We supply drives to a large conveyor maker, which reopens prices with us every year. It wants a brushless DC motor for belt and roller sections, run by the separate driver that is already in its cabinets.

1. Output: 400 W at 3000 rpm, which is 1.27 N m continuously. It must give 1.8 N m for starting and 0.95 N m at 4000 rpm, and run under control down to 80 rpm.
2. Driver: three-phase, 0 to 240 V, 2.18 A rated and 3.1 A peak (rms), from a DC link of at least 270 V. It gives 5 V for sensing and expects three on/off rotor-position signals. Its leads take a four-way and a six-way two-row plug of 4.2 mm pitch.
3. Mounting: face 104 mm square, locating bore 94 H7, four M8 bolts on a 120 mm circle, tightened from the motor's side with a 13 mm socket, 18 mm wide outside.
4. Shaft: 14 h7, 37 mm beyond the mounting face, for pulleys with set screws. The belt pulls with 197 N, 10 mm from the shaft's end, in any direction across the shaft.
5. Room: 80 mm behind the mounting face, inside the square of the face. Only the cable exit may stand above it, by 20 mm; the cables themselves may run outside this room.
6. Mass: 2.8 kg at most with cables, because one fitter holds it overhead.
7. Conveyors are hosed down: IP65, except at the mounting face and the plugs.
8. Continuous duty in a 40 °C hall.
9. A pull of 50 N on a cable must not reach its connections. Damaged cables must be replaceable without drawing the rotor.
10. Volume: 10,000 a year.
11. Price: 80 euros delivered, falling 3% a year for three years. Tooling may be paid off over those years.

The designer's answer:

**What the belt and the driver ask**

- Torque: 400 W / 314 rad/s = 1.27 N m. At 4000 rpm, 0.95 N m is again 400 W.
- The belt pulls 42 mm ahead of the front bearing's centre, and the bearings stand 48 mm apart. The front one carries 197 × 90/48 = 369 N and the rear one 197 × 42/48 = 172 N.
- Length is the hard limit: bearings, winding, sensors and connections share 80 mm.

**Design decisions**

1. **Short end turns.** A four-pole motor with a distributed winding has end turns of about 20 mm at each end. Coils wound round single teeth need 6.5 mm. The difference of 27 mm would make this 72.5 mm motor about 100 mm long. I take 12 teeth and 10 poles. Ten poles also give 30 sensor edges a turn, or 40 a second at 80 rpm, where four poles would give 16.

2. **Rotor inside, stator in the wall.** An outer rotor would give more torque per length, but it needs a second shell against water, and its winding sits away from that shell. With the rotor inside, the winding's heat goes straight into the housing. The rotor is 44 mm across in a 45 mm bore, with a 24 mm stack. The shear at its surface is 1.27 / (2π × 0.022² × 0.024) = 17 kPa.

3. **Winding for the driver's voltage.** Each coil has 78 turns of 0.67 mm wire, four in series to a phase. I estimate 0.62 N m/A, so rated torque takes 2.05 A and the peak 2.9 A. A hot phase has about 1.7 Ω, so copper loss is 3 × 2.18² × 1.7 = 24 W. Wire, varnish and slot film are class F.

4. **0.5 mm sheet.** Sheet of 0.35 mm would halve the eddy loss, since (0.35/0.5)² = 0.49. It costs more per kilogram and takes 69 sheets instead of 48. The price decides for M400-50A at 0.5 mm.

5. **Magnets that stay on.** Ten 3 mm neodymium arcs are bonded between nibs on the core, inside a 0.3 mm stainless sleeve. At 4000 rpm each pulls outward with 0.0059 × 0.0201 × 419² = 21 N. That puts about 5 MPa into the sleeve. Brass rings shut the ends and take the balancing cuts.

6. **A cross-shaped body.** A round body that clears the mounting bolts has no room outside the 92 mm stator for screws that join the ends. I use four lobes, 65 mm wide, with an R10 relief behind each bolt, which lets the 18 mm wide socket through. The screws sit in the lobes' edges.

7. **Aluminium castings.** The three castings weigh about 0.67 kg in A380. In iron they would add about 1.1 kg and break the mass limit. An extruded body would need its window, screw seats and stator shoulder cut separately; a die forms most of that at this volume.

8. **Holding the stator.** It is shrunk in with 0.05 to 0.19 mm of interference. At 80 °C aluminium outgrows steel by about 0.05 mm, so the smallest fit is almost used up. A 3 mm pin in a keyway therefore backs it. At 1.8 N m the pin would see 1.8 / 0.046 = 39 N.

9. **Bearings and shaft.** A 6004 is clamped in the front bracket by a steel retainer. Its 20 mm bore leaves a 3 mm step above the 14 mm shaft, enough for an R1 root. The rear 6201 floats against a wave washer, which takes up heat growth. Bending at the root is 197 × 36 / 269 = 26 MPa, or about 50 MPa with the R1 notch, which is low for C45: it endures 200 MPa or more in rotating bending.

10. **Closing a magnetised motor.** The rotor would snap to the stator on its way in. Two 3 × 36 mm dowels stand 30 mm out of the bracket and enter the housing more than 5 mm before the rotor's ten magnets reach the stator.

11. **Position signals.** Three Hall latches read a ten-pole ring behind the rotor. They stand 24° apart, which is 120 electrical degrees. Their holder is screwed to the rear insulator, so their angle follows the teeth. An encoder would cost more and give signals that the driver can't use.

12. **A low cable exit.** A gland for an 8 mm cable stands about 22 mm high, more than is allowed. I use a two-piece cord grip under a squeezed rubber bush, in a hood 14.3 mm high. Power and signal cores have separate ducts and separate boards.

13. **Cables that come off.** Inside, both cables end in latching plugs at the rear, except for the earth core, which is screwed down in the outlet. With the outlet opened and the rear cover off, they come out while the rotor stays in.

**Making**

- Housing, front bracket, rear cover: die-cast with draft, turned at fits and joints, drilled, painted with the fits masked.
- Stator and rotor sheets: stamped in progressive dies, with half-sheared pegs that lock each pack.
- End rings and bearing retainer: one stroke of a compound die each.
- Shaft: turned, knurled under the core, flat milled, ground.
- Magnet sleeve: cut from tube.
- Insulators, sensor holder, outlet base, clamp and cover: moulded in PBT-GF30 V0. Terminals: knurled brass pins, tinned.
- Gasket and bush: moulded nitrile. Boards: FR4.
- Bought: bearings, magnets, Hall latches, plugs, O-rings, wave washer, pins, screws.

**Assembly**

1. Line the slots, fit the insulators and terminals, wind, varnish and bake. Solder the terminal board in the open.
2. Tape the housing's bore beside the terminals and fit the pin. Warm the housing to 150 °C and slide in the stator.
3. Build, balance and magnetise the rotor; press on the rear bearing.
4. Fit dowels, O-ring, front bearing and retainer to the bracket. Press in the shaft, with the inner ring backed through the 24 mm opening.
5. Push the front end home and tighten four M4 screws from behind.
6. Screw in the sensors. Clamp the cables, fix the earth core under its M4 screw, and close the outlet.
7. Click the contacts into their plugs and fit the rear cover. Test insulation, earth, sensor timing and runout.

**Check against the brief**

1. Output: to be tested. 0.95 N m at 4000 rpm needs an estimated 246 to 256 V peak from the 270 V link, which is a thin margin. If it proves too thin, 75 turns a coil need 4% less, at 2.13 A rated. Running at 80 rpm is to be tested with the driver.
2. Driver and plugs: interfaces met, with four and six ways at 4.2 mm and three latches that run on 5 V; current to be tested.
3. Mounting: met, with a 104 mm face, 94 h7 pilot, 9 mm holes on 120 mm and R10 for the 18 mm socket.
4. Shaft: met, 14 h7 and 37 mm long, with a flat. Belt pull: met by calculation. Taking 9.4 kN for the 6004, (9400/369)³ million turns is about 69,000 h at 4000 rpm, so grease will set the life.
5. Room: met, at 72.5 mm long, with the hood about 14 mm above the square. The cables leave upward and loop about 50 mm above it.
6. Mass: met by estimate, 2.4 kg of 2.8.
7. IP65: to be tested. The shaft has no lip seal; the machine's plate and the bearing's shields protect the front. The stator pin relies on sealant under its head.
8. Continuous duty: to be tested. The inner connectors are rated at 105 °C and sit behind the winding, so their temperature must be calculated first.
9. Cable pull: to be tested. Replacement: met, but with the rear cover off only the front bearing holds the rotor, so the shaft must not be turned.
10. Volume: not shown. Cycle times have to be worked out, first for winding 120,000 coils a year.
11. Price: not costed. Die castings, 0.5 mm sheet, Hall latches and stock bearings serve it. Parts, labour, freight and tooling over 30,000 motors are still to be summed against 80 euros, falling to 73.

Two tight spots remain. The stator's yoke narrows to about 3.3 mm at the keyway, and the power plug's latch clears the rear cover by 0.3 mm. Before release I owe the flux for the one and the tolerance chain for the other.

design.py (build123d, millimetres) builds the pieces and their assembly, and ends with product, the parts list, where each made piece names the folder of its shop programs. Its other words: bodies: what moves as one, the first standing still; joins: how the copies of a body hold; joints: a tree, each at 0 in the pose drawn; cables: drawn only; order: each copy with the way it comes from, and how far; show: about six seconds of the product at work; stands: false if it is held, hung or bolted down; mounted: what a wall, door or bench holds; part_of: the larger machine; in_place: wound, tied or threaded where it sits; yearly: how many are made in a year; spec: the ratings, loads, sizes and flows of such a product; drives: what moves each axis; tools: tool points with their payload; tolerances: datums, sizes and fits that matter, by piece. Part 1 of 2:

FILE: design.py
"""Brushless DC motor, 400 W at 3000 rpm, with a 104 mm flange and a round shaft.

The motor's own frame: z runs rearward from the mounting face, y is up, angles count from +x.
The outlet's own frame: x is across, y runs rearward from the cables, z is up from the housing.
"""
import math
from functools import cache

from build123d import *


# Flange and front face
FRAME = 104
FRAME_R = 6
FLANGE_T = 10
FLANGE_PARTING = 7.5
FLANGE_DRAFT = 1.5
BOLT_CIRCLE = 120  # for four M8 bolts
BOLT_HOLE = 9
PILOT_D, PILOT_BAND = 93.98, [-0.015, 0.02]  # 94 h7
PILOT_H = 2
RELIEF_D = 97.5
RELIEF_DEEP = 0.8
UNDERCUT_Z = 0.1  # the pilot is turned on into the relief, so that no fillet stands above the mounting face
REAR_NOTCH = (33, 39.5, 1.2)  # in the flange's upper rear edge: from, to, depth
FACE_GROOVE = (59.5, 72)  # inner and outer diameter
FACE_GROOVE_DEEP = 3.5
OPENING_D = 24
OPENING_END = 7
FACE_HOLE_D = 3.5
FACE_HOLE_CIRCLE = 34
FACE_HOLE_ANGLES = (60, 180, 300)
FACE_HOLE_DEEP = 5
STOCK = 0.5  # left on the castings for turning
EDGE, SMALL_EDGE = 0.5, 0.3  # lead-in chamfers and broken edges
ROOT_R = 0.6  # at the feet of ribs and bosses

# Back of the front bracket
WEB_Z = 5
CHANNEL_Z = 2
HUB_D = 48
SHOULDER_D, SHOULDER_PAD = 37, 6
SPIGOT_D = 92.96
SPIGOT_BORE = 86
SPIGOT_END = 16
SEAL_BORE, SEAL_CORD = 90, 1.5
SEAL_GROOVE_D, SEAL_GROOVE_W = 90.6, 2
SEAL_Z = 13
POCKET = ((46.8, 13.5), (49.5, 13.5), (49.5, 35.5), (44.5, 34), (37, 34), (43, 24))  # one of eight, beside the bolt holes
POCKET_DEEP = 7
TIE_BOSS_D, TIE_LEAD_D = 9.6, 2.8
RIB_T = 2.5
RIB_COUNT = 6
RETAINER_CIRCLE = 52
RETAINER_ANGLES = (0, 120, 240)
RETAINER_BOSS_D = 6.2
RETAINER_HOLE, RETAINER_HOLE_DEEP = 3.4, 10
RETAINER_T, RETAINER_BORE, RETAINER_FLAT, RETAINER_R = 1.5, 36, 23, 15

# Bearings 6004 and 6201: bore, outside, width, inner ring's outside, ball
FRONT_BEARING = (20, 42, 12, 27, 6.35)
FRONT_BEARING_Z = 9
HUB_END = FRONT_BEARING_Z + FRONT_BEARING[2]
RETAINER_NIP = 0.2  # the outer ring stands this far out of its seat, more than its width can fall short
HUB_FACE = HUB_END - RETAINER_NIP
FRONT_SEAT_D = FRONT_BEARING[1] - 0.02  # N7, for a bearing of clearance C3
REAR_BEARING = (12, 32, 10, 18.4, 6)
REAR_BEARING_Z = 58
WAVE_OD, WAVE_ID, WAVE_T, WAVE_POCKET_D = 29.6, 24.7, 0.4, 30
WAVE_HIGH = 1.5  # fitted
WAVE_SQUEEZE = 0.3  # drawn this far into its seat; free it is 2.6 high, and so presses with 45 N
WAVE_Z = REAR_BEARING_Z + REAR_BEARING[2]
REAR_STOP_Z = WAVE_Z + 0.5  # a ledge round the washer stops the rotor after a blow on the shaft
REAR_SEAT_END = WAVE_Z + WAVE_HIGH

# Housing
LENGTH = 72.5
HOUSING_END = 70  # the joint with the rear cover
LOBE_W = 65
LOBE_R = 7
NOTCH_R = 10  # room for the mounting bolts
BODY_DRAFT = 0.6
CORE_DRAFT = 1
REGISTER_D, REGISTER_END = 93, 28
SEAT_RELIEF_D, SEAT_RELIEF_W = 92.4, 1.5
CAST_BORE = 90.6  # at the stator's shoulder
REAR_REGISTER_D = 91
TIE_CIRCLE = 104  # housing screws
TIE_ANGLES = (60, 150, 240, 330)
LIGHT_ANGLES = (30, 120, 210, 300)  # blind cores in the other lobe edges
TIE_CORE_D, TIE_HOLE, TIE_COUNTERBORE, TIE_SEAT_Z, TIE_LENGTH = 6.8, 4.5, 7.4, 40, 35
TIE_WEB = 4
TIE_TAP_DEEP = 7.2
# Two long dowels enter the housing 5 mm before the magnets enter the stator, and hold the air gap
DOWEL_D, DOWEL_L, DOWEL_R, DOWEL_ANGLES = 3, 36, 49.6, (11, 169)
DOWEL_DEEP, GUIDE_D, GUIDE_DEEP = 6, 3.2, 31  # in the bracket, and in the housing
# The stator's key stands at the mouth of its seat, underneath, and guides it all the way in
KEY_Z, KEY_L, KEY_HEAD, KEY_SINK_D, KEY_HOLE_DEEP = 32, 5, (5.2, 1.8), 5.5, 7
KEY_GRIP = 0.08  # the ridges beside its grooves are drawn as a plain oversize
TAPE_T, TAPE_W, TAPE_Z, TAPE_ANGLES = 0.25, 11, 54.5, (168, 252)  # lines the bore beside the phase terminals

# Rear cover
COVER_INSET, REAR_EDGE_R, COVER_RIB_H = 0.3, 0.5, 2.5
COVER_RIB_START = 15  # clear of the plugs
REAR_SPIGOT_D, REAR_SPIGOT_BORE, REAR_SPIGOT_END = 90.96, 84.6, 66
REAR_SEAL_BORE, REAR_GROOVE_D, REAR_SEAL_Z = 88, 88.6, 68
REAR_HUB_D, REAR_HUB_Z = 37, 61
CHUCK_RING = (65, 70, 5)  # bore, outside, height: cast on for the lathe's jaws, and faced off last
COVER_SCREW_R, COVER_SCREW_ANGLES = 50.4, (68, 158, 248, 338)
COVER_HOLE, COVER_SINK, COVER_SCREW_L, COVER_TAP_DEEP = 3.4, 6.72, 8, 7.5  # for ISO 10642 M3

# Stator: 12 slots
SLOTS = 12
SLOT_PITCH = 360 / SLOTS
STATOR_D, STATOR_BORE = 92, 45
SHRINK_FIT = 0.1  # half of it is left at 80 C
RIM_BAND, SEAT_BAND = [-0.03, 0.07], "JS7"  # the smallest pack is still tight in the widest seat at 80 C
SHEET, SHEETS = 0.5, 48
STACK = SHEET * SHEETS
STACK_Z = 30
STACK_END = STACK_Z + STACK
INTERLOCK_D, INTERLOCK_H = 2, 0.25  # half-sheared pegs, which the die presses into the next sheet
INTERLOCK_GRIP, INTERLOCK_ROOM = 0.02, 2.4
INTERLOCK_R, INTERLOCK_ANGLES = 42.5, (15, 105, 195, 285)
TOOTH_W = 6.5
TOOTH_NECK, TOOTH_ROOT = 24.3, 40  # along the tooth, from the axis
TIP_T, SLOT_MOUTH = 1, 2.6
NOTCH_D, NOTCH_ANGLES = 2.5, (45, 135, 225, 315)
KEYWAY_W, KEYWAY_DEEP = 3.3, 1.4
FILM_T, FILM_L, FILM_R, FILM_GAP = 0.18, STACK - 0.5, 0.9, 0.04  # the slot liners: as long as the shortest stack
CUFF_T, CUFF_L, CUFF_PLAY, CUFF_DRAFT = 0.9, 7, 0.02, 0.5  # the insulators' cuffs reach into the liners, by 6 on the longest stack
WINDING_R = 1.2  # the edges that the wire is bent over
END_PLATE_T, END_PLATE_D = 1.5, 89
INNER_CHEEK = (24.1, 25.2, 9.6, 4.5)  # from, to, width, height
OUTER_CHEEK = (39.5, 40.7, 14, 7)
COIL_FROM, COIL_TO = 25.7, 38.8
COIL_BUILD = (1.5, 5)  # thickness of the winding at its inner and outer end; leaves the needle a lane of 1.8
COIL_INSIDE = 8.9
COIL_TURNS, COIL_WIRE = 78, 0.67
PIN_D, PIN_L, PIN_R, PIN_DEEP, PIN_GRIP = 1.2, 8.4, 42, 2.4, 0.01  # knurled where it is set in
PIN_BLOCK_H = 3.5
PIN_FOOT = PIN_BLOCK_H - PIN_DEEP
PHASE_ANGLES, STAR_ANGLE = (180, 210, 240), 330  # each in the gap between two cheeks; the star point lies at the front

# Rotor: 10 poles
POLES = 10
CORE_D, CORE_BORE, CORE_GRIP = 37.1, 22, 0.05
NIB_W, NIB_H, NIB_R = 1.4, 0.8, 0.3
BALANCE_HOLE, BALANCE_CIRCLE = 3, 29
MAGNET_T, MAGNET_ARC, BOND = 3, 31, 0.05
ROTOR_D, SLEEVE_T = 44, 0.3
END_RING_T, END_RING_BORE = 0.8, 22.1
CORE_Z, CORE_END = STACK_Z - END_RING_T, STACK_END + END_RING_T
SENSOR_MAGNET = (16, 38, 2.2)  # bore, outside, thickness of the web
SENSOR_RIM = (33.2, 5.2)  # bore and width of its rim, which reaches over the rear bearing

# Shaft
SHAFT_D, SHAFT_BAND = 13.99, [-0.008, 0.01]  # 14 h7
SHAFT_OUT = 37
SHAFT_ROOT_R = 1
SHAFT_CHAMFERS = (0.5, 0.5, 0.5, 0.5, 0.3, 0.5, 0.5)  # at each outside corner, from the front
FLAT_DEEP = 1
FLAT_L = 30
FLAT_ANGLE = -65
CENTRE_D = 3
COLLAR_D = 26
JOURNAL_GRIP = 0.01  # k5
UNDERCUT_W, UNDERCUT_DEEP = 1.5, 0.2

# Sensor holder and board
HOLDER_Z, HOLDER_T = 61.5, 1.2
BOARD_T = 1.2
BOARD_Z = HOLDER_Z + HOLDER_T
BOARD_RADII = (20, 44.2)
BOARD_BACK = -2  # the straight edge of the half ring
BOARD_NOTCH = (14, 33)  # corner of the room for the plug
HOLDER_NOTCH = (14, 37)  # the holder reaches further, between the plug and the coils
BOARD_SCREW_R, BOARD_SCREW_ANGLES, BOARD_SCREW_HOLE = 41.5, (-75, -15, 45), 2.4
POST_D, POST_SPIGOT, POST_PILOT = 5, 3.6, 1.8
PEG_D, PEG_R, PEG_ANGLES = 2, 41, (-55, 25)
# The axes of U, V and W lie at 150, 270 and 30 electrical degrees, and their sensors at 90, 210 and 330, so that each edge falls on
# a zero of a line voltage in both directions. All three stand over slots, where the field of the coils is weakest.
HALL_R, HALL_ANGLES = 21.5, (-54, -30, -6)
HALL_BODY = (1.5, 4.1, 3)
HALL_LEAD, HALL_PITCH, HALL_HOLE = 0.4, 1.27, 0.75
HALL_Z = 57
FINGER_WALL = 0.8
SOCKET_AT = (5.5, 29)
SOCKET_BODY = (11.3, 6.1, 2)  # Molex Pico-Lock 1.5, side entry
SOCKET_MOUTH, SOCKET_PITCH = 3.3, 1.5
PLUG_BODY = (9, 6.5, 1.6)
PLUG_KEY = 0.2
PLUG_IN, PLUG_GRIP = 4, 0.04

# Terminal board, across the shaft from the sensors
TERMINAL_RADII, TERMINAL_ANGLES = (22, BOARD_RADII[1]), (128, 247)
TERMINAL_SCREW_ANGLES, TERMINAL_HOLE = (135, 225), 1.45
POWER_R, POWER_ANGLE = 30, 150  # the mouth of the socket
POWER_SOCKET, POWER_PLUG = (12.65, 9.9, 4.4), (9.85, 7.6, 4.4)  # Molex Micro-Fit 3.0, one row of three
POWER_PITCH, POWER_NOSE, POWER_IN = 3, 2.5, 6.4
CLIP_HOLE, CLIP_SPAN, CLIP_BACK = 2.41, 10.3, 4.6  # the socket's two soldered clips
LATCH_W, LATCH_T, LATCH_TOP, LATCH_BARB = 3.4, 1, 7, 0.6

# Cable outlet
OUTLET_Z = 57  # the cables, from the mounting face
FOOT = ((14, -20), (16, -3), (15.6, 7), (14.6, 13.5))  # half of the outline on the housing
FOOT_DRAFT = 8
BROW_Y, BROW = -19.1, (13.3, 5)  # half width and height of the front face
SHOULDER = (12, 10)
SHOULDER_RUN = 2 / 3
ARCH_H = 15.2
TOWER_W, TOWER_FRONT, TOWER_REAR, TOWER_H, TOWER_EDGE_R = 24.6, -8.4, 7.4, 14.3, 0.4
SCREW_X, SCREW_YS, SCREW_SEAT, SCREW_PAD_D, SCREW_HOLE = 10.2, (-15, 10), 7, 6, 2.9  # the rear pair
SCREW_L, SCREW_HOLE_DEEP = 10, 4.5
MOTOR_CABLE_D, MOTOR_CABLE_X = 8, 5.7
SIGNAL_CABLE_D, SIGNAL_CABLE_X = 6.5, -6.4
CABLE_HOLES = ((MOTOR_CABLE_X, MOTOR_CABLE_D), (SIGNAL_CABLE_X, SIGNAL_CABLE_D))
COVER_WALL, SKIRT_T, LEDGE_H, ROOM_H = 2.5, 0.9, 0.8, 5.5
COLUMN_DS = (8.4, 5.6)
BUSH = (21.2, 11, 4)  # length, width, corner radius
BUSH_TOP, BUSH_SQUEEZE = 12.8, 0.7
BEAD_W, BEAD_H = 0.8, 0.25
WINDOW, WINDOW_FRONT = (23.2, 9.4), -2.4
BUSH_Z = 8.3
BASE_W, BASE_FRONT, BASE_REAR, BASE_TOP, BASE_DOWN, BASE_WALL = 22.7, -2.2, 6.8, 5.3, 5.5, 1.2
DIVIDER_X = -2.5  # the wall between the power cores and the signal cores
HEEL_W, HEEL_L, HEEL_H, TOE = 11, 2, 1.6, (25.4, 5)
JAWS, JAW_Z = (22.4, 11.6, 1.5), 3.8  # the cord grip, closed: length, width, corner radius, and its underside
JAW_SQUEEZE, JAW_BITE, JAW_RIB_ZS = 0.1, 0.45, (5.1, 7)  # into each jacket, a side: by the seat, and by its two ribs
CLAMP_SCREW_AT, CLAMP_SCREW_L, CLAMP_RECESS = (-0.7, -4, 6), 9.5, 4.8
EARTH_Y = -12.8
TAG_HOLE, TAG_RING, TAG_T, TAG_NECK, TAG_BARREL = 4.3, 8, 0.75, 6.2, (3.3, 4.8)
LOCK_OD, LOCK_T, LOCK_W = 7.6, 0.9, 1.5

# Cable plugs: two rows at 4.2 mm, as Molex Mini-Fit Jr.
WAY, PLUG_H, PLUG_L, NOSE_L, NOSE_W = 4.2, 9.6, 10, 9.6, 3.7

MOTOR = Location(Plane((0, 0, FRAME / 2), x_dir=(-1, 0, 0), z_dir=(0, 1, 0)))
LEAN = math.radians(BODY_DRAFT)
OUTLET_PLANE = Plane((0, FRAME / 2 - (OUTLET_Z - FLANGE_T) * math.tan(LEAN), OUTLET_Z), x_dir=(-1, 0, 0), z_dir=(0, math.cos(LEAN), math.sin(LEAN)))
OUTLET = MOTOR * Location(OUTLET_PLANE)
ROTOR = MOTOR * Rot(0, 0, FLAT_ANGLE)
SIGNAL_PLUG = Location(Plane((90, 116, 25), x_dir=(0.2, 0.9, 0.35), z_dir=(0.76, -0.38, 0.54)))
MOTOR_PLUG = Location(Plane((73, 137, 40), x_dir=(0.66, 0, -0.74), z_dir=(0.73, 0.19, 0.65)))
TOOTH_ANGLES = [SLOT_PITCH * (k + 0.5) for k in range(SLOTS)]
OUTLET_SCREWS = [(side * SCREW_X, y) for y in SCREW_YS for side in (-1, 1)]
ON_END = (Align.CENTER, Align.CENTER, Align.MIN)


def tan(degrees):
    return math.tan(math.radians(degrees))


def body_top(z):
    return FRAME / 2 - (z - FLANGE_T) * tan(BODY_DRAFT)


def polar(r, degrees):
    return r * math.cos(math.radians(degrees)), r * math.sin(math.radians(degrees))


def level(z):
    return Plane.XY.offset(z)


def turned(points, rounds=()):
    """A section of (radius, z) points to revolve; rounds gives (index, radius) of rounded corners."""
    with BuildSketch(Plane.XZ) as section:
        Polygon(*points, align=None)
        for k, r in rounds:
            fillet(section.vertices().sort_by_distance((*points[k], 0))[0], r)
    return section.sketch


def discs(places, d, z=0):
    with BuildSketch(level(z)) as sketch:
        with Locations(*places):
            Circle(d / 2)
    return sketch.sketch


def drilled(d, deep, mouth=0):
    """A drilled hole along +z from z = 0, with its point and a countersink."""
    lead = [(mouth / 2, 0), (d / 2, (mouth - d) / 2)] if mouth else [(d / 2, 0)]
    with BuildPart() as hole:
        revolve(turned([(0, 0), *lead, (d / 2, deep), (0, deep + 0.3 * d)]), Axis.Z)
    return hole.part


def seal_groove(d, z):
    """The section of an O-ring's groove in a spigot."""
    a, b = z - SEAL_GROOVE_W / 2, z + SEAL_GROOVE_W / 2
    return turned([(d / 2, a), (FRAME, a), (FRAME, b), (d / 2, b)])


# ---------------------------------------------------------------- castings

@cache
def bracket_casting():
    """The front bracket as it leaves the die."""
    pilot, relief, spigot = PILOT_D / 2 + STOCK, RELIEF_D / 2, SPIGOT_D / 2 + STOCK
    land, ring = (d / 2 for d in FACE_GROOVE)
    floor, seat = FACE_GROOVE_DEEP - PILOT_H, FRONT_BEARING[1] / 2 - STOCK
    opening, inside, back = OPENING_D / 2 - STOCK, SPIGOT_BORE / 2, FLANGE_T + STOCK
    with BuildPart() as casting:
        # flange, drafted both ways from the parting line, with cored bolt holes
        with BuildSketch(level(FLANGE_PARTING)) as flange:
            RectangleRounded(FRAME, FRAME, FRAME_R)
        extrude(flange.sketch, amount=-FLANGE_PARTING - STOCK, taper=FLANGE_DRAFT)
        extrude(flange.sketch, amount=back - FLANGE_PARTING, taper=FLANGE_DRAFT)
        waist = BOLT_HOLE / 2
        with BuildPart(mode=Mode.PRIVATE) as pin:
            revolve(turned([(0, -1), (waist + (FLANGE_PARTING + 1) * tan(2), -1), (waist, FLANGE_PARTING), (waist + 0.2, back + 1), (0, back + 1)]), Axis.Z)
        with PolarLocations(BOLT_CIRCLE / 2, 4, 45):
            add(pin.part, mode=Mode.SUBTRACT)
        ends = casting.faces().filter_by(Plane.XY).sort_by(Axis.Z)
        chamfer(ends[0].edges() + ends[-1].edges(), STOCK + SMALL_EDGE)
        # notch in the upper rear edge, down to the parting line
        start, end, deep = REAR_NOTCH
        with BuildSketch(level(FLANGE_PARTING)) as notch:
            with Locations(((start + end) / 2, FRAME / 2)):
                RectangleRounded(end - start, 2 * deep, ROOT_R)
        extrude(notch.sketch, amount=back - FLANGE_PARTING, taper=-3, mode=Mode.SUBTRACT)
        # pilot, groove and land in front; spigot, web and bearing hub behind
        revolve(turned([(0, -1), (relief + 0.4, -1), (relief, RELIEF_DEEP), (spigot, RELIEF_DEEP), (spigot, back + 1), (0, back + 1)]), Axis.Z, mode=Mode.SUBTRACT)
        section = [
            (opening + 0.3, -PILOT_H), (land, -PILOT_H), (land + 0.3, floor), (ring - 0.3, floor), (ring, -PILOT_H),
            (pilot - 0.15, -PILOT_H), (pilot, RELIEF_DEEP), (relief, RELIEF_DEEP), (relief, back), (spigot, back),
            (spigot - 0.2, SPIGOT_END + STOCK), (inside + 0.3, SPIGOT_END + STOCK), (inside - 0.5, CHANNEL_Z),
            (ring + 3.2, CHANNEL_Z), (ring + 2.8, WEB_Z), (land - 2, WEB_Z), (land - 2.3, CHANNEL_Z),
            (HUB_D / 2 + 0.5, CHANNEL_Z), (HUB_D / 2, HUB_FACE + STOCK), (seat + 0.25, HUB_FACE + STOCK), (seat - 0.4, CHANNEL_Z),
            (opening + 3.4, CHANNEL_Z), (opening + 3.1, OPENING_END), (opening, OPENING_END),
        ]
        rounds = [(1, 0.4), (2, 0.5), (3, 0.5), (4, 0.5), *[(k, 1) for k in (12, 13, 14, 15, 16, 17, 20, 21)]]
        revolve(turned(section, rounds), Axis.Z)
        # pockets in the back of the flange, and cored leads for the housing screws
        ties = [polar(TIE_CIRCLE / 2, a) for a in TIE_ANGLES]
        with BuildSketch(level(back)) as pockets:
            with PolarLocations(0, 4):
                Polygon(*POCKET, align=None)
                Polygon(*[(x, -y) for x, y in POCKET[::-1]], align=None)
            with Locations(*ties):
                Circle(TIE_BOSS_D / 2, mode=Mode.SUBTRACT)
            fillet(pockets.vertices(), 0.9)
        with BuildPart(mode=Mode.SUBTRACT) as cores:
            extrude(pockets.sketch, amount=-POCKET_DEEP, taper=2)
            fillet(cores.edges().group_by(Axis.Z)[0], ROOT_R)
        extrude(discs(ties, TIE_LEAD_D, back), amount=-POCKET_DEEP, taper=1.5, mode=Mode.SUBTRACT)
        # ribs, pads for the bearing's outer ring, and retainer bosses
        root = CHANNEL_Z - 0.5
        with BuildSketch(level(root)) as ribs:
            with PolarLocations((HUB_D / 2 + inside) / 2, RIB_COUNT):
                Rectangle(inside - HUB_D / 2 + 3, RIB_T + 0.7)
        with BuildPart():
            extrude(ribs.sketch, amount=back - root, taper=2)
            extrude(discs([polar(RETAINER_CIRCLE / 2, a) for a in RETAINER_ANGLES], RETAINER_BOSS_D + 0.7, root), amount=HUB_FACE + STOCK - root, taper=1)
        fillet([e for e in casting.edges(Select.NEW) if e.center().Z < HUB_FACE], ROOT_R)
        with BuildSketch(level(root)) as pads:
            with PolarLocations(SHOULDER_D / 2 - 0.3, RIB_COUNT, 180 / RIB_COUNT):
                Rectangle(4, SHOULDER_PAD, align=(Align.MIN, Align.CENTER))
        extrude(pads.sketch, amount=FRONT_BEARING_Z + STOCK - root, taper=2)
        # three blind holes in the land, each in a boss
        spots = [polar(FACE_HOLE_CIRCLE / 2, a) for a in FACE_HOLE_ANGLES]
        extrude(discs(spots, FACE_HOLE_D + 4, CHANNEL_Z - 1), amount=WEB_Z - CHANNEL_Z + 1, taper=3)
        extrude(discs(spots, FACE_HOLE_D + 0.2, -PILOT_H), amount=FACE_HOLE_DEEP, taper=3, mode=Mode.SUBTRACT)
    return casting.part


def bracket_front_cut():
    """The turned path over the pilot and into the relief, as (radius, z)."""
    r = PILOT_D / 2
    return [(r - EDGE, -PILOT_H), (r, EDGE - PILOT_H), (r, UNDERCUT_Z)]


def bracket_rear_cut():
    """The turned path over the spigot, as (radius, z)."""
    r = SPIGOT_D / 2
    return [(r - EDGE, SPIGOT_END), (r, SPIGOT_END - 2 * EDGE), (r, FLANGE_T)]


def bracket_bore_cut():
    """The bored path through the hub, as (radius, z)."""
    r = FRONT_SEAT_D / 2
    return [(r + EDGE, HUB_FACE), (r, HUB_FACE - EDGE), (r, FRONT_BEARING_Z), (SHOULDER_D / 2 - 1, FRONT_BEARING_Z)]


def make_front_bracket():
    far, opening = FRAME, OPENING_D / 2
    with BuildPart() as bracket:
        add(bracket_casting())
        # pilot and mounting face; beside the pilot the relief is only as deep as the turning tool reaches
        revolve(turned([*bracket_front_cut(), (RELIEF_D / 2, UNDERCUT_Z), (RELIEF_D / 2, 0), (far, 0), (far, -PILOT_H)]), Axis.Z, mode=Mode.SUBTRACT)
        # spigot, joint face and seal groove
        inside = SPIGOT_BORE / 2 - 1
        revolve(turned([(inside, SPIGOT_END), *bracket_rear_cut(), (far, FLANGE_T), (far, HUB_END), (inside, HUB_END)]), Axis.Z, mode=Mode.SUBTRACT)
        revolve(seal_groove(SEAL_GROOVE_D, SEAL_Z), Axis.Z, mode=Mode.SUBTRACT)
        # hub face, bearing seat and shaft opening
        bore = [(inside, HUB_END + 1), (inside, HUB_FACE), *bracket_bore_cut(), (opening, FRONT_BEARING_Z), (opening, EDGE - PILOT_H), (opening + EDGE, -PILOT_H), (0, -PILOT_H), (0, HUB_END + 1)]
        revolve(turned(bore), Axis.Z, mode=Mode.SUBTRACT)
        # M3 for the retainer, M4 for the housing, and the dowel holes
        with Locations(*[Location((*polar(RETAINER_CIRCLE / 2, a), HUB_FACE), (180, 0, 0)) for a in RETAINER_ANGLES]):
            add(drilled(3, RETAINER_HOLE_DEEP), mode=Mode.SUBTRACT)
        with Locations(*[Location((*polar(TIE_CIRCLE / 2, a), FLANGE_T), (180, 0, 0)) for a in TIE_ANGLES]):
            add(drilled(4, TIE_TAP_DEEP), mode=Mode.SUBTRACT)
        with Locations(*[Location((*polar(DOWEL_R, a), FLANGE_T), (180, 0, 0)) for a in DOWEL_ANGLES]):
            add(drilled(DOWEL_D, DOWEL_DEEP + EDGE, DOWEL_D + 0.6), mode=Mode.SUBTRACT)
    return bracket.part


def housing_outline(z, inset=0):
    """The body's section: a square with a rounded notch behind each mounting hole."""
    grow = body_top(z) - FRAME / 2 - inset
    with BuildSketch(level(z)) as outline:
        Rectangle(FRAME + 2 * grow, FRAME + 2 * grow)
        with GridLocations(FRAME, FRAME, 2, 2):
            RectangleRounded(FRAME - LOBE_W - 2 * grow, FRAME - LOBE_W - 2 * grow, NOTCH_R - grow, mode=Mode.SUBTRACT)
        fillet([v for v in outline.vertices() if max(abs(v.X), abs(v.Y)) > FRAME / 2 - 1], LOBE_R + grow)
    return outline.sketch


def window_core(out=0):
    """The lead window under the outlet, in the outlet's frame; out carries it on above the housing."""
    grow = 2 * (out + 1) * tan(2)
    with BuildPart() as core:
        with BuildSketch(level(out + 1)):
            with Locations((0, WINDOW_FRONT + WINDOW[1] / 2)):
                RectangleRounded(WINDOW[0] + grow, WINDOW[1] + grow, 1.5 + grow / 2)
        extrude(amount=-out - 11, taper=2)
    return core.part


def housing_room():
    """The room inside the housing as cast."""
    mouth, end, r = FLANGE_T - STOCK, HOUSING_END + STOCK, CAST_BORE / 2
    with BuildPart() as room:
        revolve(turned([(0, mouth), (r + (STACK_END - mouth) * tan(CORE_DRAFT), mouth), (r - (end - STACK_END) * tan(CORE_DRAFT), end), (0, end)]), Axis.Z)
    return room.part


@cache
def housing_casting():
    """The housing as it leaves the die."""
    mouth, end = FLANGE_T - STOCK, HOUSING_END + STOCK
    ties = [polar(TIE_CIRCLE / 2, a) for a in TIE_ANGLES + LIGHT_ANGLES]
    with BuildPart() as casting:
        loft([housing_outline(mouth), housing_outline(end)], ruled=True)
        add(housing_room(), mode=Mode.SUBTRACT)
        # cores in the edges of the lobes, and counterbores for the screw heads
        extrude(discs(ties, TIE_CORE_D, mouth), amount=TIE_SEAT_Z - TIE_WEB - mouth, taper=CORE_DRAFT, mode=Mode.SUBTRACT)
        deep = end - TIE_SEAT_Z
        extrude(discs(ties, TIE_COUNTERBORE + 2 * deep * tan(CORE_DRAFT), end), amount=-deep, taper=CORE_DRAFT, mode=Mode.SUBTRACT)
        with Locations(OUTLET_PLANE):
            add(window_core(), mode=Mode.SUBTRACT)
    return casting.part


def housing_bore_cut():
    """The bored path over the register and the stator's seat, as (radius, z)."""
    register, seat = REGISTER_D / 2, STATOR_D / 2
    return [(register + EDGE, FLANGE_T), (register, FLANGE_T + 2 * EDGE), (register, REGISTER_END), (seat, STACK_Z - EDGE), (seat, STACK_END), (CAST_BORE / 2 - 1, STACK_END)]


def housing_rear_cut():
    """The bored path over the rear register and the O-ring's lead-in, as (radius, z)."""
    register, end = REAR_REGISTER_D / 2, REAR_SPIGOT_END - EDGE
    return [(register + EDGE, HOUSING_END), (register, HOUSING_END - 2 * EDGE), (register, end), (CAST_BORE / 2 - 1, end)]


def outlet_holes():
    """The tapped holes under the outlet: x, y, thread, drilled depth. Those of the cover are blind."""
    return [(x, y, 2.5, SCREW_HOLE_DEEP) for x, y in OUTLET_SCREWS] + [(0, EARTH_Y, 4, 9)]


def make_housing():
    with BuildPart() as housing:
        add(housing_casting())
        # joint faces, registers and stator seat
        revolve(turned([(0, 0), (FRAME, 0), (FRAME, FLANGE_T), *housing_bore_cut(), (0, STACK_END)]), Axis.Z, mode=Mode.SUBTRACT)
        extrude(discs([(0, 0)], SEAT_RELIEF_D, STACK_END), amount=-SEAT_RELIEF_W, mode=Mode.SUBTRACT)
        rear = housing_rear_cut()
        revolve(turned([(0, LENGTH), (FRAME, LENGTH), (FRAME, HOUSING_END), *rear, (0, rear[-1][1])]), Axis.Z, mode=Mode.SUBTRACT)
        # holes for the screws, the dowels and the stator's pin
        extrude(discs([polar(TIE_CIRCLE / 2, a) for a in TIE_ANGLES], TIE_HOLE, TIE_SEAT_Z), amount=-TIE_WEB - 1, mode=Mode.SUBTRACT)
        with Locations(*[Location((*polar(COVER_SCREW_R, a), HOUSING_END), (180, 0, 0)) for a in COVER_SCREW_ANGLES]):
            add(drilled(3, COVER_TAP_DEEP), mode=Mode.SUBTRACT)
        with Locations(*[(*polar(DOWEL_R, a), FLANGE_T) for a in DOWEL_ANGLES]):
            add(drilled(GUIDE_D, GUIDE_DEEP, GUIDE_D + 0.6), mode=Mode.SUBTRACT)
        with Locations(Location((0, -body_top(KEY_Z - DOWEL_D), KEY_Z), (-90, 0, 0))):
            add(drilled(KEY_SINK_D, KEY_HEAD[1]), mode=Mode.SUBTRACT)
            add(drilled(DOWEL_D, KEY_HOLE_DEEP), mode=Mode.SUBTRACT)
        for x, y, thread, deep in outlet_holes():
            with Locations(Location(OUTLET_PLANE) * Location((x, y, 0), (180, 0, 0))):
                add(drilled(thread, deep), mode=Mode.SUBTRACT)
    return housing.part


@cache
def rear_cover_casting():
    """The rear cover as it leaves the die."""
    face, tip, inside, spigot = HOUSING_END - STOCK, REAR_SPIGOT_END - STOCK, REAR_SPIGOT_BORE / 2, REAR_SPIGOT_D / 2 + STOCK
    hub, seat, pocket = REAR_HUB_D / 2, REAR_BEARING[1] / 2 - STOCK, WAVE_POCKET_D / 2 - STOCK
    stop, ledge, well = REAR_STOP_Z - 0.4, REAR_SEAT_END - 0.4, REAR_SEAT_END + 0.3
    section = [
        (0, well), (WAVE_ID / 2 - 1, well), (WAVE_ID / 2 - 0.5, ledge), (pocket - 0.3, ledge), (seat - 0.2, stop - 0.6), (seat + 0.2, REAR_HUB_Z), (hub, REAR_HUB_Z),
        (hub + 0.5, HOUSING_END), (inside - 0.35, HOUSING_END), (inside, tip), (spigot - 0.2, tip), (spigot, face), (spigot, LENGTH - 1), (0, LENGTH - 1),
    ]
    ring_in, ring_out, ring_end = CHUCK_RING[0] / 2, CHUCK_RING[1] / 2, LENGTH + CHUCK_RING[2]
    with BuildPart() as casting:
        extrude(housing_outline(face, COVER_INSET), amount=LENGTH - face, taper=3)
        fillet(casting.faces().sort_by(Axis.Z)[-1].edges(), REAR_EDGE_R)
        extrude(discs([(0, 0)], 2 * spigot, face), amount=LENGTH - 1 - face, mode=Mode.SUBTRACT)
        revolve(turned(section, [(7, 1), (8, 1)]), Axis.Z)
        with BuildSketch(level(HOUSING_END + 0.5)) as ribs:
            with PolarLocations((hub + inside) / 2, 4, COVER_RIB_START):
                Rectangle(inside - hub + 2, RIB_T)
        extrude(ribs.sketch, amount=-COVER_RIB_H - 0.5, taper=5)
        fillet(casting.edges(Select.NEW), ROOT_R)
        revolve(turned([(ring_in - 0.35, LENGTH), (ring_out + 0.1, LENGTH), (ring_out, ring_end), (ring_in, ring_end)]), Axis.Z)
        fillet([e for e in casting.edges().filter_by_position(Axis.Z, LENGTH - 0.01, LENGTH + 0.01) if e.is_closed], ROOT_R)
    return casting.part


def rear_spigot_cut():
    """The turned path over the rear cover's spigot, as (radius, z)."""
    r = REAR_SPIGOT_D / 2
    return [(r - SMALL_EDGE, REAR_SPIGOT_END), (r, REAR_SPIGOT_END + SMALL_EDGE), (r, HOUSING_END)]


def rear_seat_cut():
    """The bored path over the rear bearing's seat, an easy H7 fit, its stop and the washer's pocket, as (radius, z)."""
    seat, pocket = REAR_BEARING[1] / 2 + 0.01, WAVE_POCKET_D / 2
    return [(seat + EDGE, REAR_HUB_Z), (seat, REAR_HUB_Z + EDGE), (seat, REAR_STOP_Z), (pocket, REAR_STOP_Z), (pocket, REAR_SEAT_END), (WAVE_ID / 2 - 1.2, REAR_SEAT_END)]


def make_rear_cover():
    """Carries the rear bearing, and comes off for the sensor board and the leads."""
    inside = REAR_SPIGOT_BORE / 2 - 1
    with BuildPart() as cover:
        add(rear_cover_casting())
        revolve(turned([(inside, REAR_SPIGOT_END), *rear_spigot_cut(), (FRAME, HOUSING_END), (FRAME, REAR_HUB_Z), (inside, REAR_HUB_Z)]), Axis.Z, mode=Mode.SUBTRACT)
        revolve(seal_groove(REAR_GROOVE_D, REAR_SEAL_Z), Axis.Z, mode=Mode.SUBTRACT)
        revolve(turned([(0, REAR_HUB_Z), *rear_seat_cut(), (0, REAR_SEAT_END)]), Axis.Z, mode=Mode.SUBTRACT)
        extrude(discs([(0, 0)], CHUCK_RING[1] + 4, LENGTH), amount=CHUCK_RING[2], mode=Mode.SUBTRACT)
        with Locations(*[Location((*polar(COVER_SCREW_R, a), LENGTH), (180, 0, 0)) for a in COVER_SCREW_ANGLES]):
            add(drilled(COVER_HOLE, LENGTH - HOUSING_END + 0.5, COVER_SINK), mode=Mode.SUBTRACT)
    return cover.part


def retainer_corners():
    return [polar(2 * RETAINER_FLAT, a) for a in RETAINER_ANGLES]


def make_bearing_retainer():
    with BuildPart() as retainer:
        with BuildSketch() as blank:
            Polygon(*retainer_corners(), align=None)
            fillet(blank.vertices(), RETAINER_R)
            Circle(RETAINER_BORE / 2, mode=Mode.SUBTRACT)
            with PolarLocations(RETAINER_CIRCLE / 2, len(RETAINER_ANGLES)):
                Circle(RETAINER_HOLE / 2, mode=Mode.SUBTRACT)
        extrude(amount=RETAINER_T)
    return retainer.part


# ---------------------------------------------------------------- rotor

def shaft_steps():
    """The shaft's diameters from the front: diameter, from, to."""
    return [
        (SHAFT_D, -SHAFT_OUT, FRONT_BEARING_Z),
        (FRONT_BEARING[0] + JOURNAL_GRIP, FRONT_BEARING_Z, HUB_END),
        (COLLAR_D, HUB_END, CORE_Z),
        (CORE_BORE + CORE_GRIP, CORE_Z, CORE_END),  # knurled
        (SENSOR_MAGNET[0] - BOND, CORE_END, REAR_BEARING_Z),
        (REAR_BEARING[0] + JOURNAL_GRIP, REAR_BEARING_Z, WAVE_Z),
    ]


def shaft_undercuts():
    """Grinding reliefs at the bearings' shoulders: diameter, from."""
    return [(FRONT_BEARING[0] - 2 * UNDERCUT_DEEP, HUB_END - UNDERCUT_W), (REAR_BEARING[0] - 2 * UNDERCUT_DEEP, REAR_BEARING_Z)]


def make_shaft():
    steps = shaft_steps()
    points = [(0, -SHAFT_OUT), *[(d / 2, z) for d, *ends in steps for z in ends], (0, WAVE_Z)]
    with BuildPart() as shaft:
        with BuildSketch(Plane.XZ) as section:
            Polygon(*points, align=None)
            fillet(section.vertices().sort_by_distance((*points[2], 0))[0], SHAFT_ROOT_R)
            for k, size in zip((1, 3, 5, 6, 8, 10, 12), SHAFT_CHAMFERS):
                chamfer(section.vertices().sort_by_distance((*points[k], 0))[0], size)
        revolve(axis=Axis.Z)
        for d, z in shaft_undercuts():
            revolve(turned([(d / 2, z), (d / 2 + 1, z), (d / 2 + 1, z + UNDERCUT_W), (d / 2, z + UNDERCUT_W)]), Axis.Z, mode=Mode.SUBTRACT)
        # a 60 degree centre in each end
        deep = CENTRE_D / 2 / tan(30)
        for z, way in ((-SHAFT_OUT, 1), (WAVE_Z, -1)):
            revolve(turned([(0, z), (CENTRE_D / 2, z), (0, z + way * deep)]), Axis.Z, mode=Mode.SUBTRACT)
        # flat for the set screw of a pulley or coupling
        with Locations((SHAFT_D / 2 - FLAT_DEEP, 0, -SHAFT_OUT)):
            Box(2 * FLAT_DEEP, SHAFT_D, FLAT_L, align=(Align.MIN, Align.CENTER, Align.MIN), mode=Mode.SUBTRACT)
    return shaft.part


def rotor_outline():
    with BuildSketch() as outline:
        Circle(CORE_D / 2)
        with PolarLocations(CORE_D / 2, POLES, 180 / POLES):
            RectangleRounded(2 * NIB_H, NIB_W, NIB_R)
    return outline.sketch


def rotor_interlocks():
    return [polar(BALANCE_CIRCLE / 2, (2 * k + 1) * 360 / POLES) for k in range(POLES // 2)]


def make_rotor_lamination():
    with BuildPart() as lamination:
        with BuildSketch():
            add(rotor_outline())
            Circle(CORE_BORE / 2, mode=Mode.SUBTRACT)
            with PolarLocations(BALANCE_CIRCLE / 2, POLES // 2):
                Circle(BALANCE_HOLE / 2, mode=Mode.SUBTRACT)
        extrude(amount=SHEET)
        extrude(discs(rotor_interlocks(), INTERLOCK_D + INTERLOCK_GRIP, SHEET), amount=INTERLOCK_H)
        extrude(discs(rotor_interlocks(), INTERLOCK_D), amount=INTERLOCK_H, mode=Mode.SUBTRACT)
    return lamination.part


def make_magnet():
    r = CORE_D / 2 + BOND
    with BuildPart() as magnet:
        revolve(turned([(r, 0), (r + MAGNET_T, 0), (r + MAGNET_T, STACK), (r, STACK)]), Axis.Z, MAGNET_ARC)
    return magnet.part


def ring(bore, outside, width, edge=0):
    with BuildPart() as part:
        Cylinder(outside / 2, width, align=ON_END)
        Hole(bore / 2)
        if edge:
            chamfer(part.edges().filter_by(GeomType.CIRCLE), edge)
    return part.part


def make_magnet_sleeve():
    return ring(ROTOR_D - 2 * SLEEVE_T, ROTOR_D, STACK)


def make_rotor_end_ring():
    """Shuts in the magnets, and takes the cuts that balance the rotor; its holes clear the last sheet's pegs."""
    with BuildPart() as end_ring:
        add(ring(END_RING_BORE, ROTOR_D, END_RING_T))
        extrude(discs(rotor_interlocks(), INTERLOCK_ROOM), amount=END_RING_T, mode=Mode.SUBTRACT)
    return end_ring.part


def make_sensor_magnet():
    """Its rim gives about 65 mT at the sensors, against 9 mT from the coils at the peak current."""
    bore, outside, web = SENSOR_MAGNET
    with BuildPart() as magnet:
        add(ring(bore, outside, SENSOR_RIM[1], SMALL_EDGE))
        extrude(discs([(0, 0)], SENSOR_RIM[0], web), amount=SENSOR_RIM[1], mode=Mode.SUBTRACT)
    return magnet.part


# ---------------------------------------------------------------- stator

def beside_tooth(along, across):
    """A point given along and across a tooth, in the frame of the slot beside it."""
    c, s = polar(1, SLOT_PITCH / 2)
    return along * c + across * s, along * s - across * c


def slot_points(inner, along_from, along_to, across):
    """A slot about +x: the given points at its mouth, a flank of each tooth, and a ridged floor."""
    half = [*inner, beside_tooth(along_from, across), beside_tooth(along_to, across)]
    return [(x, -y) for x, y in half] + [(along_to / math.cos(math.radians(SLOT_PITCH / 2)), 0)] + half[::-1]


def stator_slot():
    """One slot's corners: x, y and radius."""
    mouth = [(STATOR_BORE / 2 - 1, SLOT_MOUTH / 2), (STATOR_BORE / 2 + TIP_T, SLOT_MOUTH / 2)]
    return [(*p, r) for p, r in zip(slot_points(mouth, TOOTH_NECK, TOOTH_ROOT, TOOTH_W / 2), (0, 0.3, 0.3, 0.5, 2, 0.5, 0.3, 0.3, 0))]


def stator_outline():
    """The rim, with a notch behind every third tooth for the stacking and winding fixtures, and a keyway at the bottom."""
    with BuildSketch() as outline:
        Circle((STATOR_D + SHRINK_FIT) / 2)
        with Locations(*[polar(STATOR_D / 2, a) for a in NOTCH_ANGLES]):
            Circle(NOTCH_D / 2, mode=Mode.SUBTRACT)
        with Locations((0, -STATOR_D / 2)):
            RectangleRounded(KEYWAY_W, 2 * KEYWAY_DEEP, SMALL_EDGE, mode=Mode.SUBTRACT)
    return outline.sketch


def stator_interlocks():
    return [polar(INTERLOCK_R, a) for a in INTERLOCK_ANGLES]


def make_stator_lamination():
    with BuildSketch() as slot:
        Polygon(*[p[:2] for p in stator_slot()], align=None)
        for x, y, r in stator_slot():
            if r:
                fillet(slot.vertices().sort_by_distance((x, y, 0))[0], r)
    with BuildPart() as lamination:
        with BuildSketch():
            add(stator_outline())
            Circle(STATOR_BORE / 2, mode=Mode.SUBTRACT)
            with PolarLocations(0, SLOTS):
                add(slot.sketch, mode=Mode.SUBTRACT)
        extrude(amount=SHEET)
        extrude(discs(stator_interlocks(), INTERLOCK_D + INTERLOCK_GRIP, SHEET), amount=INTERLOCK_H)
        extrude(discs(stator_interlocks(), INTERLOCK_D), amount=INTERLOCK_H, mode=Mode.SUBTRACT)
    return lamination.part


def liner_outline(inset=0):
    """The outside of a slot liner, or a line drawn in from it by inset."""
    with BuildSketch() as outline:
        Polygon(*slot_points([], TOOTH_NECK + 0.2, TOOTH_ROOT - FILM_GAP, TOOTH_W / 2 + FILM_GAP), align=None)
        fillet(outline.vertices(), FILM_R)
        if inset:
            offset(amount=-inset)
    return outline.sketch


def make_slot_liner():
    """Covers the iron of one slot without a seam, and laps over the cuffs of both insulators."""
    with BuildPart() as liner:
        with BuildSketch():
            add(liner_outline())
            add(liner_outline(FILM_T), mode=Mode.SUBTRACT)
            Rectangle(2 * COIL_FROM, SLOT_MOUTH, mode=Mode.SUBTRACT)
        extrude(amount=FILM_L)
    return liner.part


def cuff_block():
    """The cuff in one slot before it is hollowed, hanging from z = 0."""
    with BuildPart() as block:
        extrude(liner_outline(FILM_T + CUFF_PLAY), amount=-CUFF_L, taper=CUFF_DRAFT)
    return block.part


def winding_room():
    """The room for the wire in one slot, and the needle's way into it."""
    with BuildPart() as room:
        for z in (-CUFF_L - 1, OUTER_CHEEK[3] + 2):
            lean = z * tan(CUFF_DRAFT)
            wall = FILM_GAP + FILM_T + CUFF_PLAY + CUFF_T - lean
            neck, mouth = TOOTH_NECK + 0.2 + wall, SLOT_MOUTH / 2 + 0.05 + lean
            lip = beside_tooth(neck, TOOTH_W / 2 + wall)[0]
            with BuildSketch(level(z)):
                Polygon(*slot_points([(STATOR_BORE / 2, mouth), (lip, mouth)], neck, TOOTH_ROOT - wall, TOOTH_W / 2 + wall), align=None)
        loft(ruled=True)
    return room.part


def interlock_pockets():
    """Room under the rear end plate for the last sheet's pegs."""
    with BuildPart() as pockets:
        extrude(discs(stator_interlocks(), INTERLOCK_ROOM), amount=2 * INTERLOCK_H, taper=3)
    return pockets.part


@cache
def insulator(rear):
    """End plate, slot cuffs and coil cheeks. The front one carries the star point, the rear one the phase terminals and both boards."""
    with BuildPart() as part:
        with BuildSketch():
            Circle(END_PLATE_D / 2)
        extrude(amount=END_PLATE_T)
        with BuildSketch():
            RegularPolygon(INNER_CHEEK[0] - 0.3, SLOTS, major_radius=False)
        extrude(amount=END_PLATE_T, taper=-2, mode=Mode.SUBTRACT)
        with PolarLocations(0, SLOTS):
            add(cuff_block())
        for start, end, width, height in (INNER_CHEEK, OUTER_CHEEK):
            with BuildSketch(level(END_PLATE_T)):
                with PolarLocations((start + end) / 2, SLOTS, SLOT_PITCH / 2):
                    Rectangle(end - start, width)
            extrude(amount=height - END_PLATE_T, taper=1)
        if rear:
            # posts for the terminal board, and posts with spigots for the sensor holder
            spigots = [polar(BOARD_SCREW_R, a) for a in BOARD_SCREW_ANGLES]
            posts = spigots + [polar(BOARD_SCREW_R, a) for a in TERMINAL_SCREW_ANGLES]
            seat = HOLDER_Z - STACK_END
            extrude(discs(posts, POST_D, END_PLATE_T), amount=seat - END_PLATE_T, taper=1)
            extrude(discs(spigots, POST_SPIGOT, seat), amount=HOLDER_T, taper=2)
            extrude(discs(posts, POST_PILOT, seat + HOLDER_T), amount=-7, taper=0.5, mode=Mode.SUBTRACT)
            add(interlock_pockets(), mode=Mode.SUBTRACT)
        # sockets for the terminal pins; the front insulator is turned over, so its angles count the other way
        pins = [polar(PIN_R, a) for a in (PHASE_ANGLES if rear else [-STAR_ANGLE])]
        extrude(discs(pins, PIN_D + 2.6, END_PLATE_T), amount=PIN_BLOCK_H - END_PLATE_T, taper=1)
        extrude(discs(pins, PIN_D, PIN_FOOT), amount=PIN_DEEP, mode=Mode.SUBTRACT)
        with PolarLocations(0, SLOTS):
            add(winding_room(), mode=Mode.SUBTRACT)
        # both edges of each tooth are rounded for the wire
        plate_edges = part.edges().filter_by_position(Axis.Z, END_PLATE_T - 0.01, END_PLATE_T + 0.01)
        fillet([e for e in plate_edges if COIL_FROM < math.hypot(e.center().X, e.center().Y) < COIL_TO and e.length > TOOTH_W * 2], WINDING_R)
    return part.part


def make_front_insulator():
    return insulator(False)

def make_rear_insulator():
    return insulator(True)


def make_coil():
    """The turns on a tooth that points along +x, about the middle of the stack, and drawn as one solid."""
    long = STACK + 2 * END_PLATE_T
    with BuildPart() as coil:
        for along, build in zip((COIL_FROM, COIL_TO), COIL_BUILD):
            with BuildSketch(Plane.YZ.offset(along)):
                RectangleRounded(COIL_INSIDE + 2 * build, long + 2 * build, build + WINDING_R)
        loft(ruled=True)
        with BuildSketch(Plane.YZ):
            RectangleRounded(COIL_INSIDE, long, WINDING_R)
        extrude(amount=TOOTH_ROOT, mode=Mode.SUBTRACT)
    return coil.part


def terminal_profile():
    r, lead = (PIN_D + PIN_GRIP) / 2, 0.2
    return [(0, 0), (r - lead, 0), (r, lead), (r, PIN_L - lead), (r - lead, PIN_L), (0, PIN_L)]


def make_winding_terminal():
    with BuildPart() as pin:
        revolve(turned(terminal_profile()), Axis.Z)
    return pin.part


def make_bore_tape():
    ends = [(CAST_BORE / 2 - (z - STACK_END) * tan(CORE_DRAFT), z) for z in (TAPE_Z, TAPE_Z + TAPE_W)]
    with BuildPart() as tape:
        revolve(turned(ends + [(r - TAPE_T, z) for r, z in ends[::-1]]), Axis.Z, TAPE_ANGLES[1] - TAPE_ANGLES[0])
    return tape.part


def make_terminal_board():
    """Joins the three phase terminals to the power socket."""
    with BuildPart() as board:
        with BuildSketch() as outline:
            Circle(TERMINAL_RADII[1])
            Circle(TERMINAL_RADII[0], mode=Mode.SUBTRACT)
            Polygon((0, 0), *[polar(2 * FRAME, a) for a in TERMINAL_ANGLES], align=None, mode=Mode.INTERSECT)
            fillet(outline.vertices().filter_by(lambda v: abs(v.Y) > 1), 1)
            with Locations(*[polar(BOARD_SCREW_R, a) for a in TERMINAL_SCREW_ANGLES]):
                Circle(BOARD_SCREW_HOLE / 2, mode=Mode.SUBTRACT)
            with Locations(*[polar(PIN_R, a) for a in PHASE_ANGLES]):
                Circle(TERMINAL_HOLE / 2, mode=Mode.SUBTRACT)
            with Locations(Rot(0, 0, POWER_ANGLE) * Pos(POWER_R, CLIP_BACK)):
                with GridLocations(CLIP_SPAN, 0, 2, 1):
                    Circle(CLIP_HOLE / 2, mode=Mode.SUBTRACT)
        extrude(amount=BOARD_T)
    return board.part


def power_ways(size):
    """The three ways of the power plug; the middle one is square and the outer ones are rounded, as keys."""
    with BuildSketch(Plane.XZ) as ways:
        for k in (-1, 0, 1):
            with Locations((k * POWER_PITCH, POWER_SOCKET[2] / 2)):
                RectangleRounded(size, size, 0.7 if k else 0.1)
    return ways.sketch


def make_power_socket():
    """Its mouth lies at y = 0 and looks along +y."""
    top = POWER_SOCKET[2]
    with BuildPart() as socket:
        Box(*POWER_SOCKET, align=(Align.CENTER, Align.MAX, Align.MIN))
        extrude(power_ways(POWER_NOSE + 0.1), amount=POWER_IN + 0.1, mode=Mode.SUBTRACT)
        with BuildSketch(Plane.YZ) as ramp:
            Polygon((0, top), (-2, top + 1), (-2.6, top + 1), (-2.6, top), align=None)
        extrude(ramp.sketch, amount=LATCH_W / 4, both=True)
    return socket.part


def make_power_plug():
    top, under, tail = POWER_PLUG[2], LATCH_TOP - LATCH_T, POWER_PLUG[1]
    hook = top + 1 - LATCH_BARB
    with BuildPart() as plug:
        Box(*POWER_PLUG, align=(Align.CENTER, Align.MIN, Align.MIN))
        extrude(power_ways(POWER_NOSE), amount=POWER_IN)
        with BuildSketch(Plane.YZ) as latch:
            Polygon((tail - 3, top), (tail - 2, top), (tail - 2, under), (tail, under), (tail, LATCH_TOP), (-4.8, LATCH_TOP), (-4.8, under),
                    (-3.4, hook), (-2.7, hook), (-2.7, under), (tail - 3, under), align=None)
        extrude(latch.sketch, amount=LATCH_W / 2, both=True)
    return plug.part


# ---------------------------------------------------------------- Hall sensors

def half_ring(inner, notch):
    with BuildSketch() as outline:
        Circle(BOARD_RADII[1])
        Circle(inner, mode=Mode.SUBTRACT)
        with Locations((BOARD_BACK, 0)):
            Rectangle(FRAME, FRAME, align=(Align.MAX, Align.CENTER), mode=Mode.SUBTRACT)
        with Locations(notch):
            Rectangle(FRAME, FRAME, align=(Align.MAX, Align.MIN), mode=Mode.SUBTRACT)
        fillet(outline.vertices(), 1)
    return outline.sketch


def hall_pockets():
    """The pockets through the holder's fingers, which widen toward the board."""
    with BuildPart() as pockets:
        with BuildSketch(level(HALL_Z - HOLDER_Z)):
            with Locations(*[Location(polar(HALL_R, a), a) for a in HALL_ANGLES]):
                Rectangle(HALL_BODY[0] + 0.1, HALL_BODY[1] + 0.1)
        extrude(amount=BOARD_Z - HALL_Z, taper=-0.6)
    return pockets.part


def make_sensor_holder():
    reach = HOLDER_Z - HALL_Z
    with BuildPart() as holder:
        extrude(half_ring(BOARD_RADII[0] - 0.4, HOLDER_NOTCH), amount=HOLDER_T)
        with BuildSketch():
            with Locations(*[Location(polar(HALL_R, a), a) for a in HALL_ANGLES]):
                RectangleRounded(HALL_BODY[0] + 2 * FINGER_WALL + 0.3, HALL_BODY[1] + 2 * FINGER_WALL + 0.3, 0.6)
        extrude(amount=-reach, taper=0.6)
        add(hall_pockets(), mode=Mode.SUBTRACT)
        extrude(discs([polar(BOARD_SCREW_R, a) for a in BOARD_SCREW_ANGLES], POST_SPIGOT + 0.1), amount=HOLDER_T, mode=Mode.SUBTRACT)
        extrude(discs([polar(PEG_R, a) for a in PEG_ANGLES], PEG_D - 0.1, HOLDER_T), amount=BOARD_T, taper=3)
    return holder.part


def make_sensor_board():
    with BuildPart() as board:
        with BuildSketch():
            add(half_ring(BOARD_RADII[0], BOARD_NOTCH))
            with Locations(*[polar(BOARD_SCREW_R, a) for a in BOARD_SCREW_ANGLES]):
                Circle(BOARD_SCREW_HOLE / 2, mode=Mode.SUBTRACT)
            with Locations(*[polar(PEG_R, a) for a in PEG_ANGLES]):
                Circle(PEG_D / 2, mode=Mode.SUBTRACT)
            with Locations(*[Location(polar(HALL_R, a), a) for a in HALL_ANGLES]):
                with GridLocations(0, HALL_PITCH, 1, 3):
                    Circle(HALL_HOLE / 2, mode=Mode.SUBTRACT)
        extrude(amount=BOARD_T)
    return board.part


def make_hall_sensor():
    with BuildPart() as sensor:
        Box(*HALL_BODY, align=ON_END)
        chamfer(sensor.edges().filter_by(Axis.Z).group_by(Axis.X)[0], 0.6)
        with BuildSketch(level(HALL_BODY[2])):
            with GridLocations(0, HALL_PITCH, 1, 3):
                Rectangle(HALL_LEAD, HALL_LEAD)
        extrude(amount=BOARD_Z + BOARD_T + 0.8 - HALL_Z - HALL_BODY[2])
    return sensor.part


def board_plug_section(grip=0):
    """The plug's section, with the rib that keys it; its side latches are left undrawn."""
    with BuildSketch(Plane.XZ) as section:
        with Locations((0, SOCKET_BODY[2] / 2)):
            Rectangle(PLUG_BODY[0] + grip, PLUG_BODY[2] - 2 * PLUG_KEY + grip)
        with Locations((0, SOCKET_BODY[2] / 2 + PLUG_KEY)):
            Rectangle(PLUG_BODY[0] - 2 + grip, PLUG_BODY[2] - 2 * PLUG_KEY + grip)
    return section.sketch


def make_board_socket():
    """Its mouth lies at y = 0 and looks along +y."""
    with BuildPart() as socket:
        Box(*SOCKET_BODY, align=(Align.CENTER, Align.MAX, Align.MIN))
        extrude(board_plug_section(), amount=PLUG_IN, mode=Mode.SUBTRACT)
    return socket.part


def make_board_plug():
    with BuildPart() as plug:
        extrude(board_plug_section(PLUG_GRIP), amount=PLUG_IN)
        extrude(board_plug_section(PLUG_GRIP), amount=PLUG_IN - PLUG_BODY[1])
    return plug.part


# ---------------------------------------------------------------- cable outlet

def foot_outline(inset=0, z=0):
    with BuildSketch(level(z)) as outline:
        Polygon(*FOOT, *[(-x, y) for x, y in FOOT[::-1]], align=None)
        if inset:
            offset(amount=-inset, kind=Kind.INTERSECTION)
    return outline.sketch


def roof_section(y, half, high, crown=None):
    """A section across the hood: sloping shoulders and a flat or arched top."""
    foot = half + (high + 1) * SHOULDER_RUN
    with BuildSketch(Plane.XZ.offset(-y)) as section:
        with BuildLine():
            Polyline((-half, high), (-foot, -1), (foot, -1), (half, high))
            if crown:
                ThreePointArc((half, high), (0, crown), (-half, high))
            else:
                Line((half, high), (-half, high))
        make_face()
    return section.sketch


@cache
def cover_outside():
    tail = SHOULDER[0] + (SHOULDER[1] - SCREW_SEAT) * SHOULDER_RUN
    pads = OUTLET_SCREWS[:2]
    with BuildPart() as outside:
        loft([
            roof_section(FOOT[0][1] - 1, *BROW), roof_section(BROW_Y, *BROW),
            roof_section(TOWER_FRONT + 0.6, *SHOULDER, ARCH_H), roof_section(TOWER_REAR - 1.2, *SHOULDER, ARCH_H),
            roof_section(TOWER_REAR - 0.6, tail, SCREW_SEAT), roof_section(FOOT[-1][1] + 1, tail, SCREW_SEAT),
        ], ruled=True)
        extrude(foot_outline(), amount=TOWER_H, taper=FOOT_DRAFT, mode=Mode.INTERSECT)
        with BuildPart() as tower:
            with BuildSketch():
                with Locations((0, (TOWER_FRONT + TOWER_REAR) / 2)):
                    RectangleRounded(TOWER_W, TOWER_REAR - TOWER_FRONT, 1)
            extrude(amount=TOWER_H, taper=1.8)
            fillet(tower.edges().group_by(Axis.Z)[-1], TOWER_EDGE_R)
        # round seats for the front screws, let into the slope
        extrude(discs(pads, SCREW_PAD_D + 0.2, SCREW_SEAT - 3), amount=3, taper=2)
        extrude(discs(pads, SCREW_PAD_D + 0.1, SCREW_SEAT), amount=TOWER_H, taper=-2, mode=Mode.SUBTRACT)
    return outside.part


def columns(z):
    with BuildSketch(level(z)) as sketch:
        for y, d in zip(SCREW_YS, COLUMN_DS):
            with Locations((-SCREW_X, y), (SCREW_X, y)):
                Circle(d / 2)
    return sketch.sketch


def jaws_outline(z, play=0):
    with BuildSketch(level(z)) as outline:
        RectangleRounded(JAWS[0] + 2 * play, JAWS[1] + 2 * play, JAWS[2] + play)
    return outline.sketch


@cache
def cover_room():
    """The room under the cover with its holes."""
    with BuildPart() as room:
        loft([
            roof_section(FOOT[0][1] + 2, BROW[0] - 2, BROW[1] - 1.6),
            roof_section(TOWER_FRONT + 1, SHOULDER[0] - 1.6, SHOULDER[1] - 1.6, ARCH_H - 3),
            roof_section(TOWER_FRONT + 1.3, TOWER_W / 2, ROOM_H), roof_section(FOOT[-1][1], TOWER_W / 2, ROOM_H),
        ], ruled=True)
        extrude(foot_outline(COVER_WALL), amount=TOWER_H, taper=FOOT_DRAFT - 3, mode=Mode.INTERSECT)
        extrude(columns(0), amount=TOWER_H, taper=-1, mode=Mode.SUBTRACT)
        # pockets for the cord grip and the bush, recess for the gasket, and the holes; a pull on the cables ends at the step between the pockets
        extrude(jaws_outline(BUSH_Z + 0.2, 0.1), amount=ROOM_H - 1 - BUSH_Z, taper=-0.6)
        with BuildSketch(level(BUSH_TOP)):
            RectangleRounded(*BUSH)
        extrude(amount=BUSH_Z - BUSH_TOP, taper=-0.6)
        extrude(foot_outline(SKIRT_T), amount=LEDGE_H, taper=FOOT_DRAFT)
        extrude(discs(OUTLET_SCREWS, SCREW_HOLE, SCREW_SEAT), amount=LEDGE_H - SCREW_SEAT, taper=-0.6)
        for x, d in CABLE_HOLES:
            extrude(discs([(x, 0)], d + 0.2, BUSH_TOP), amount=TOWER_H - BUSH_TOP)
    return room.part


def make_outlet_cover():
    with BuildPart() as cover:
        add(cover_outside())
        add(cover_room(), mode=Mode.SUBTRACT)
    return cover.part


def make_outlet_gasket():
    with BuildPart() as gasket:
        with BuildSketch():
            add(foot_outline(SKIRT_T + 0.2))
            add(foot_outline(COVER_WALL + 0.2), mode=Mode.SUBTRACT)
            add(columns(0) & foot_outline(SKIRT_T + 0.2))
            add(discs(OUTLET_SCREWS, SCREW_HOLE), mode=Mode.SUBTRACT)
        extrude(amount=LEDGE_H)
        with BuildSketch(level(LEDGE_H)):  # the beads that the cover squeezes, round the rim and round each screw
            add(foot_outline(SKIRT_T + 0.3))
            add(foot_outline(SKIRT_T + 0.3 + BEAD_W), mode=Mode.SUBTRACT)
            add(discs(OUTLET_SCREWS, SCREW_HOLE + 2 * BEAD_W))
            add(discs(OUTLET_SCREWS, SCREW_HOLE), mode=Mode.SUBTRACT)
        extrude(amount=BEAD_H)
    return gasket.part
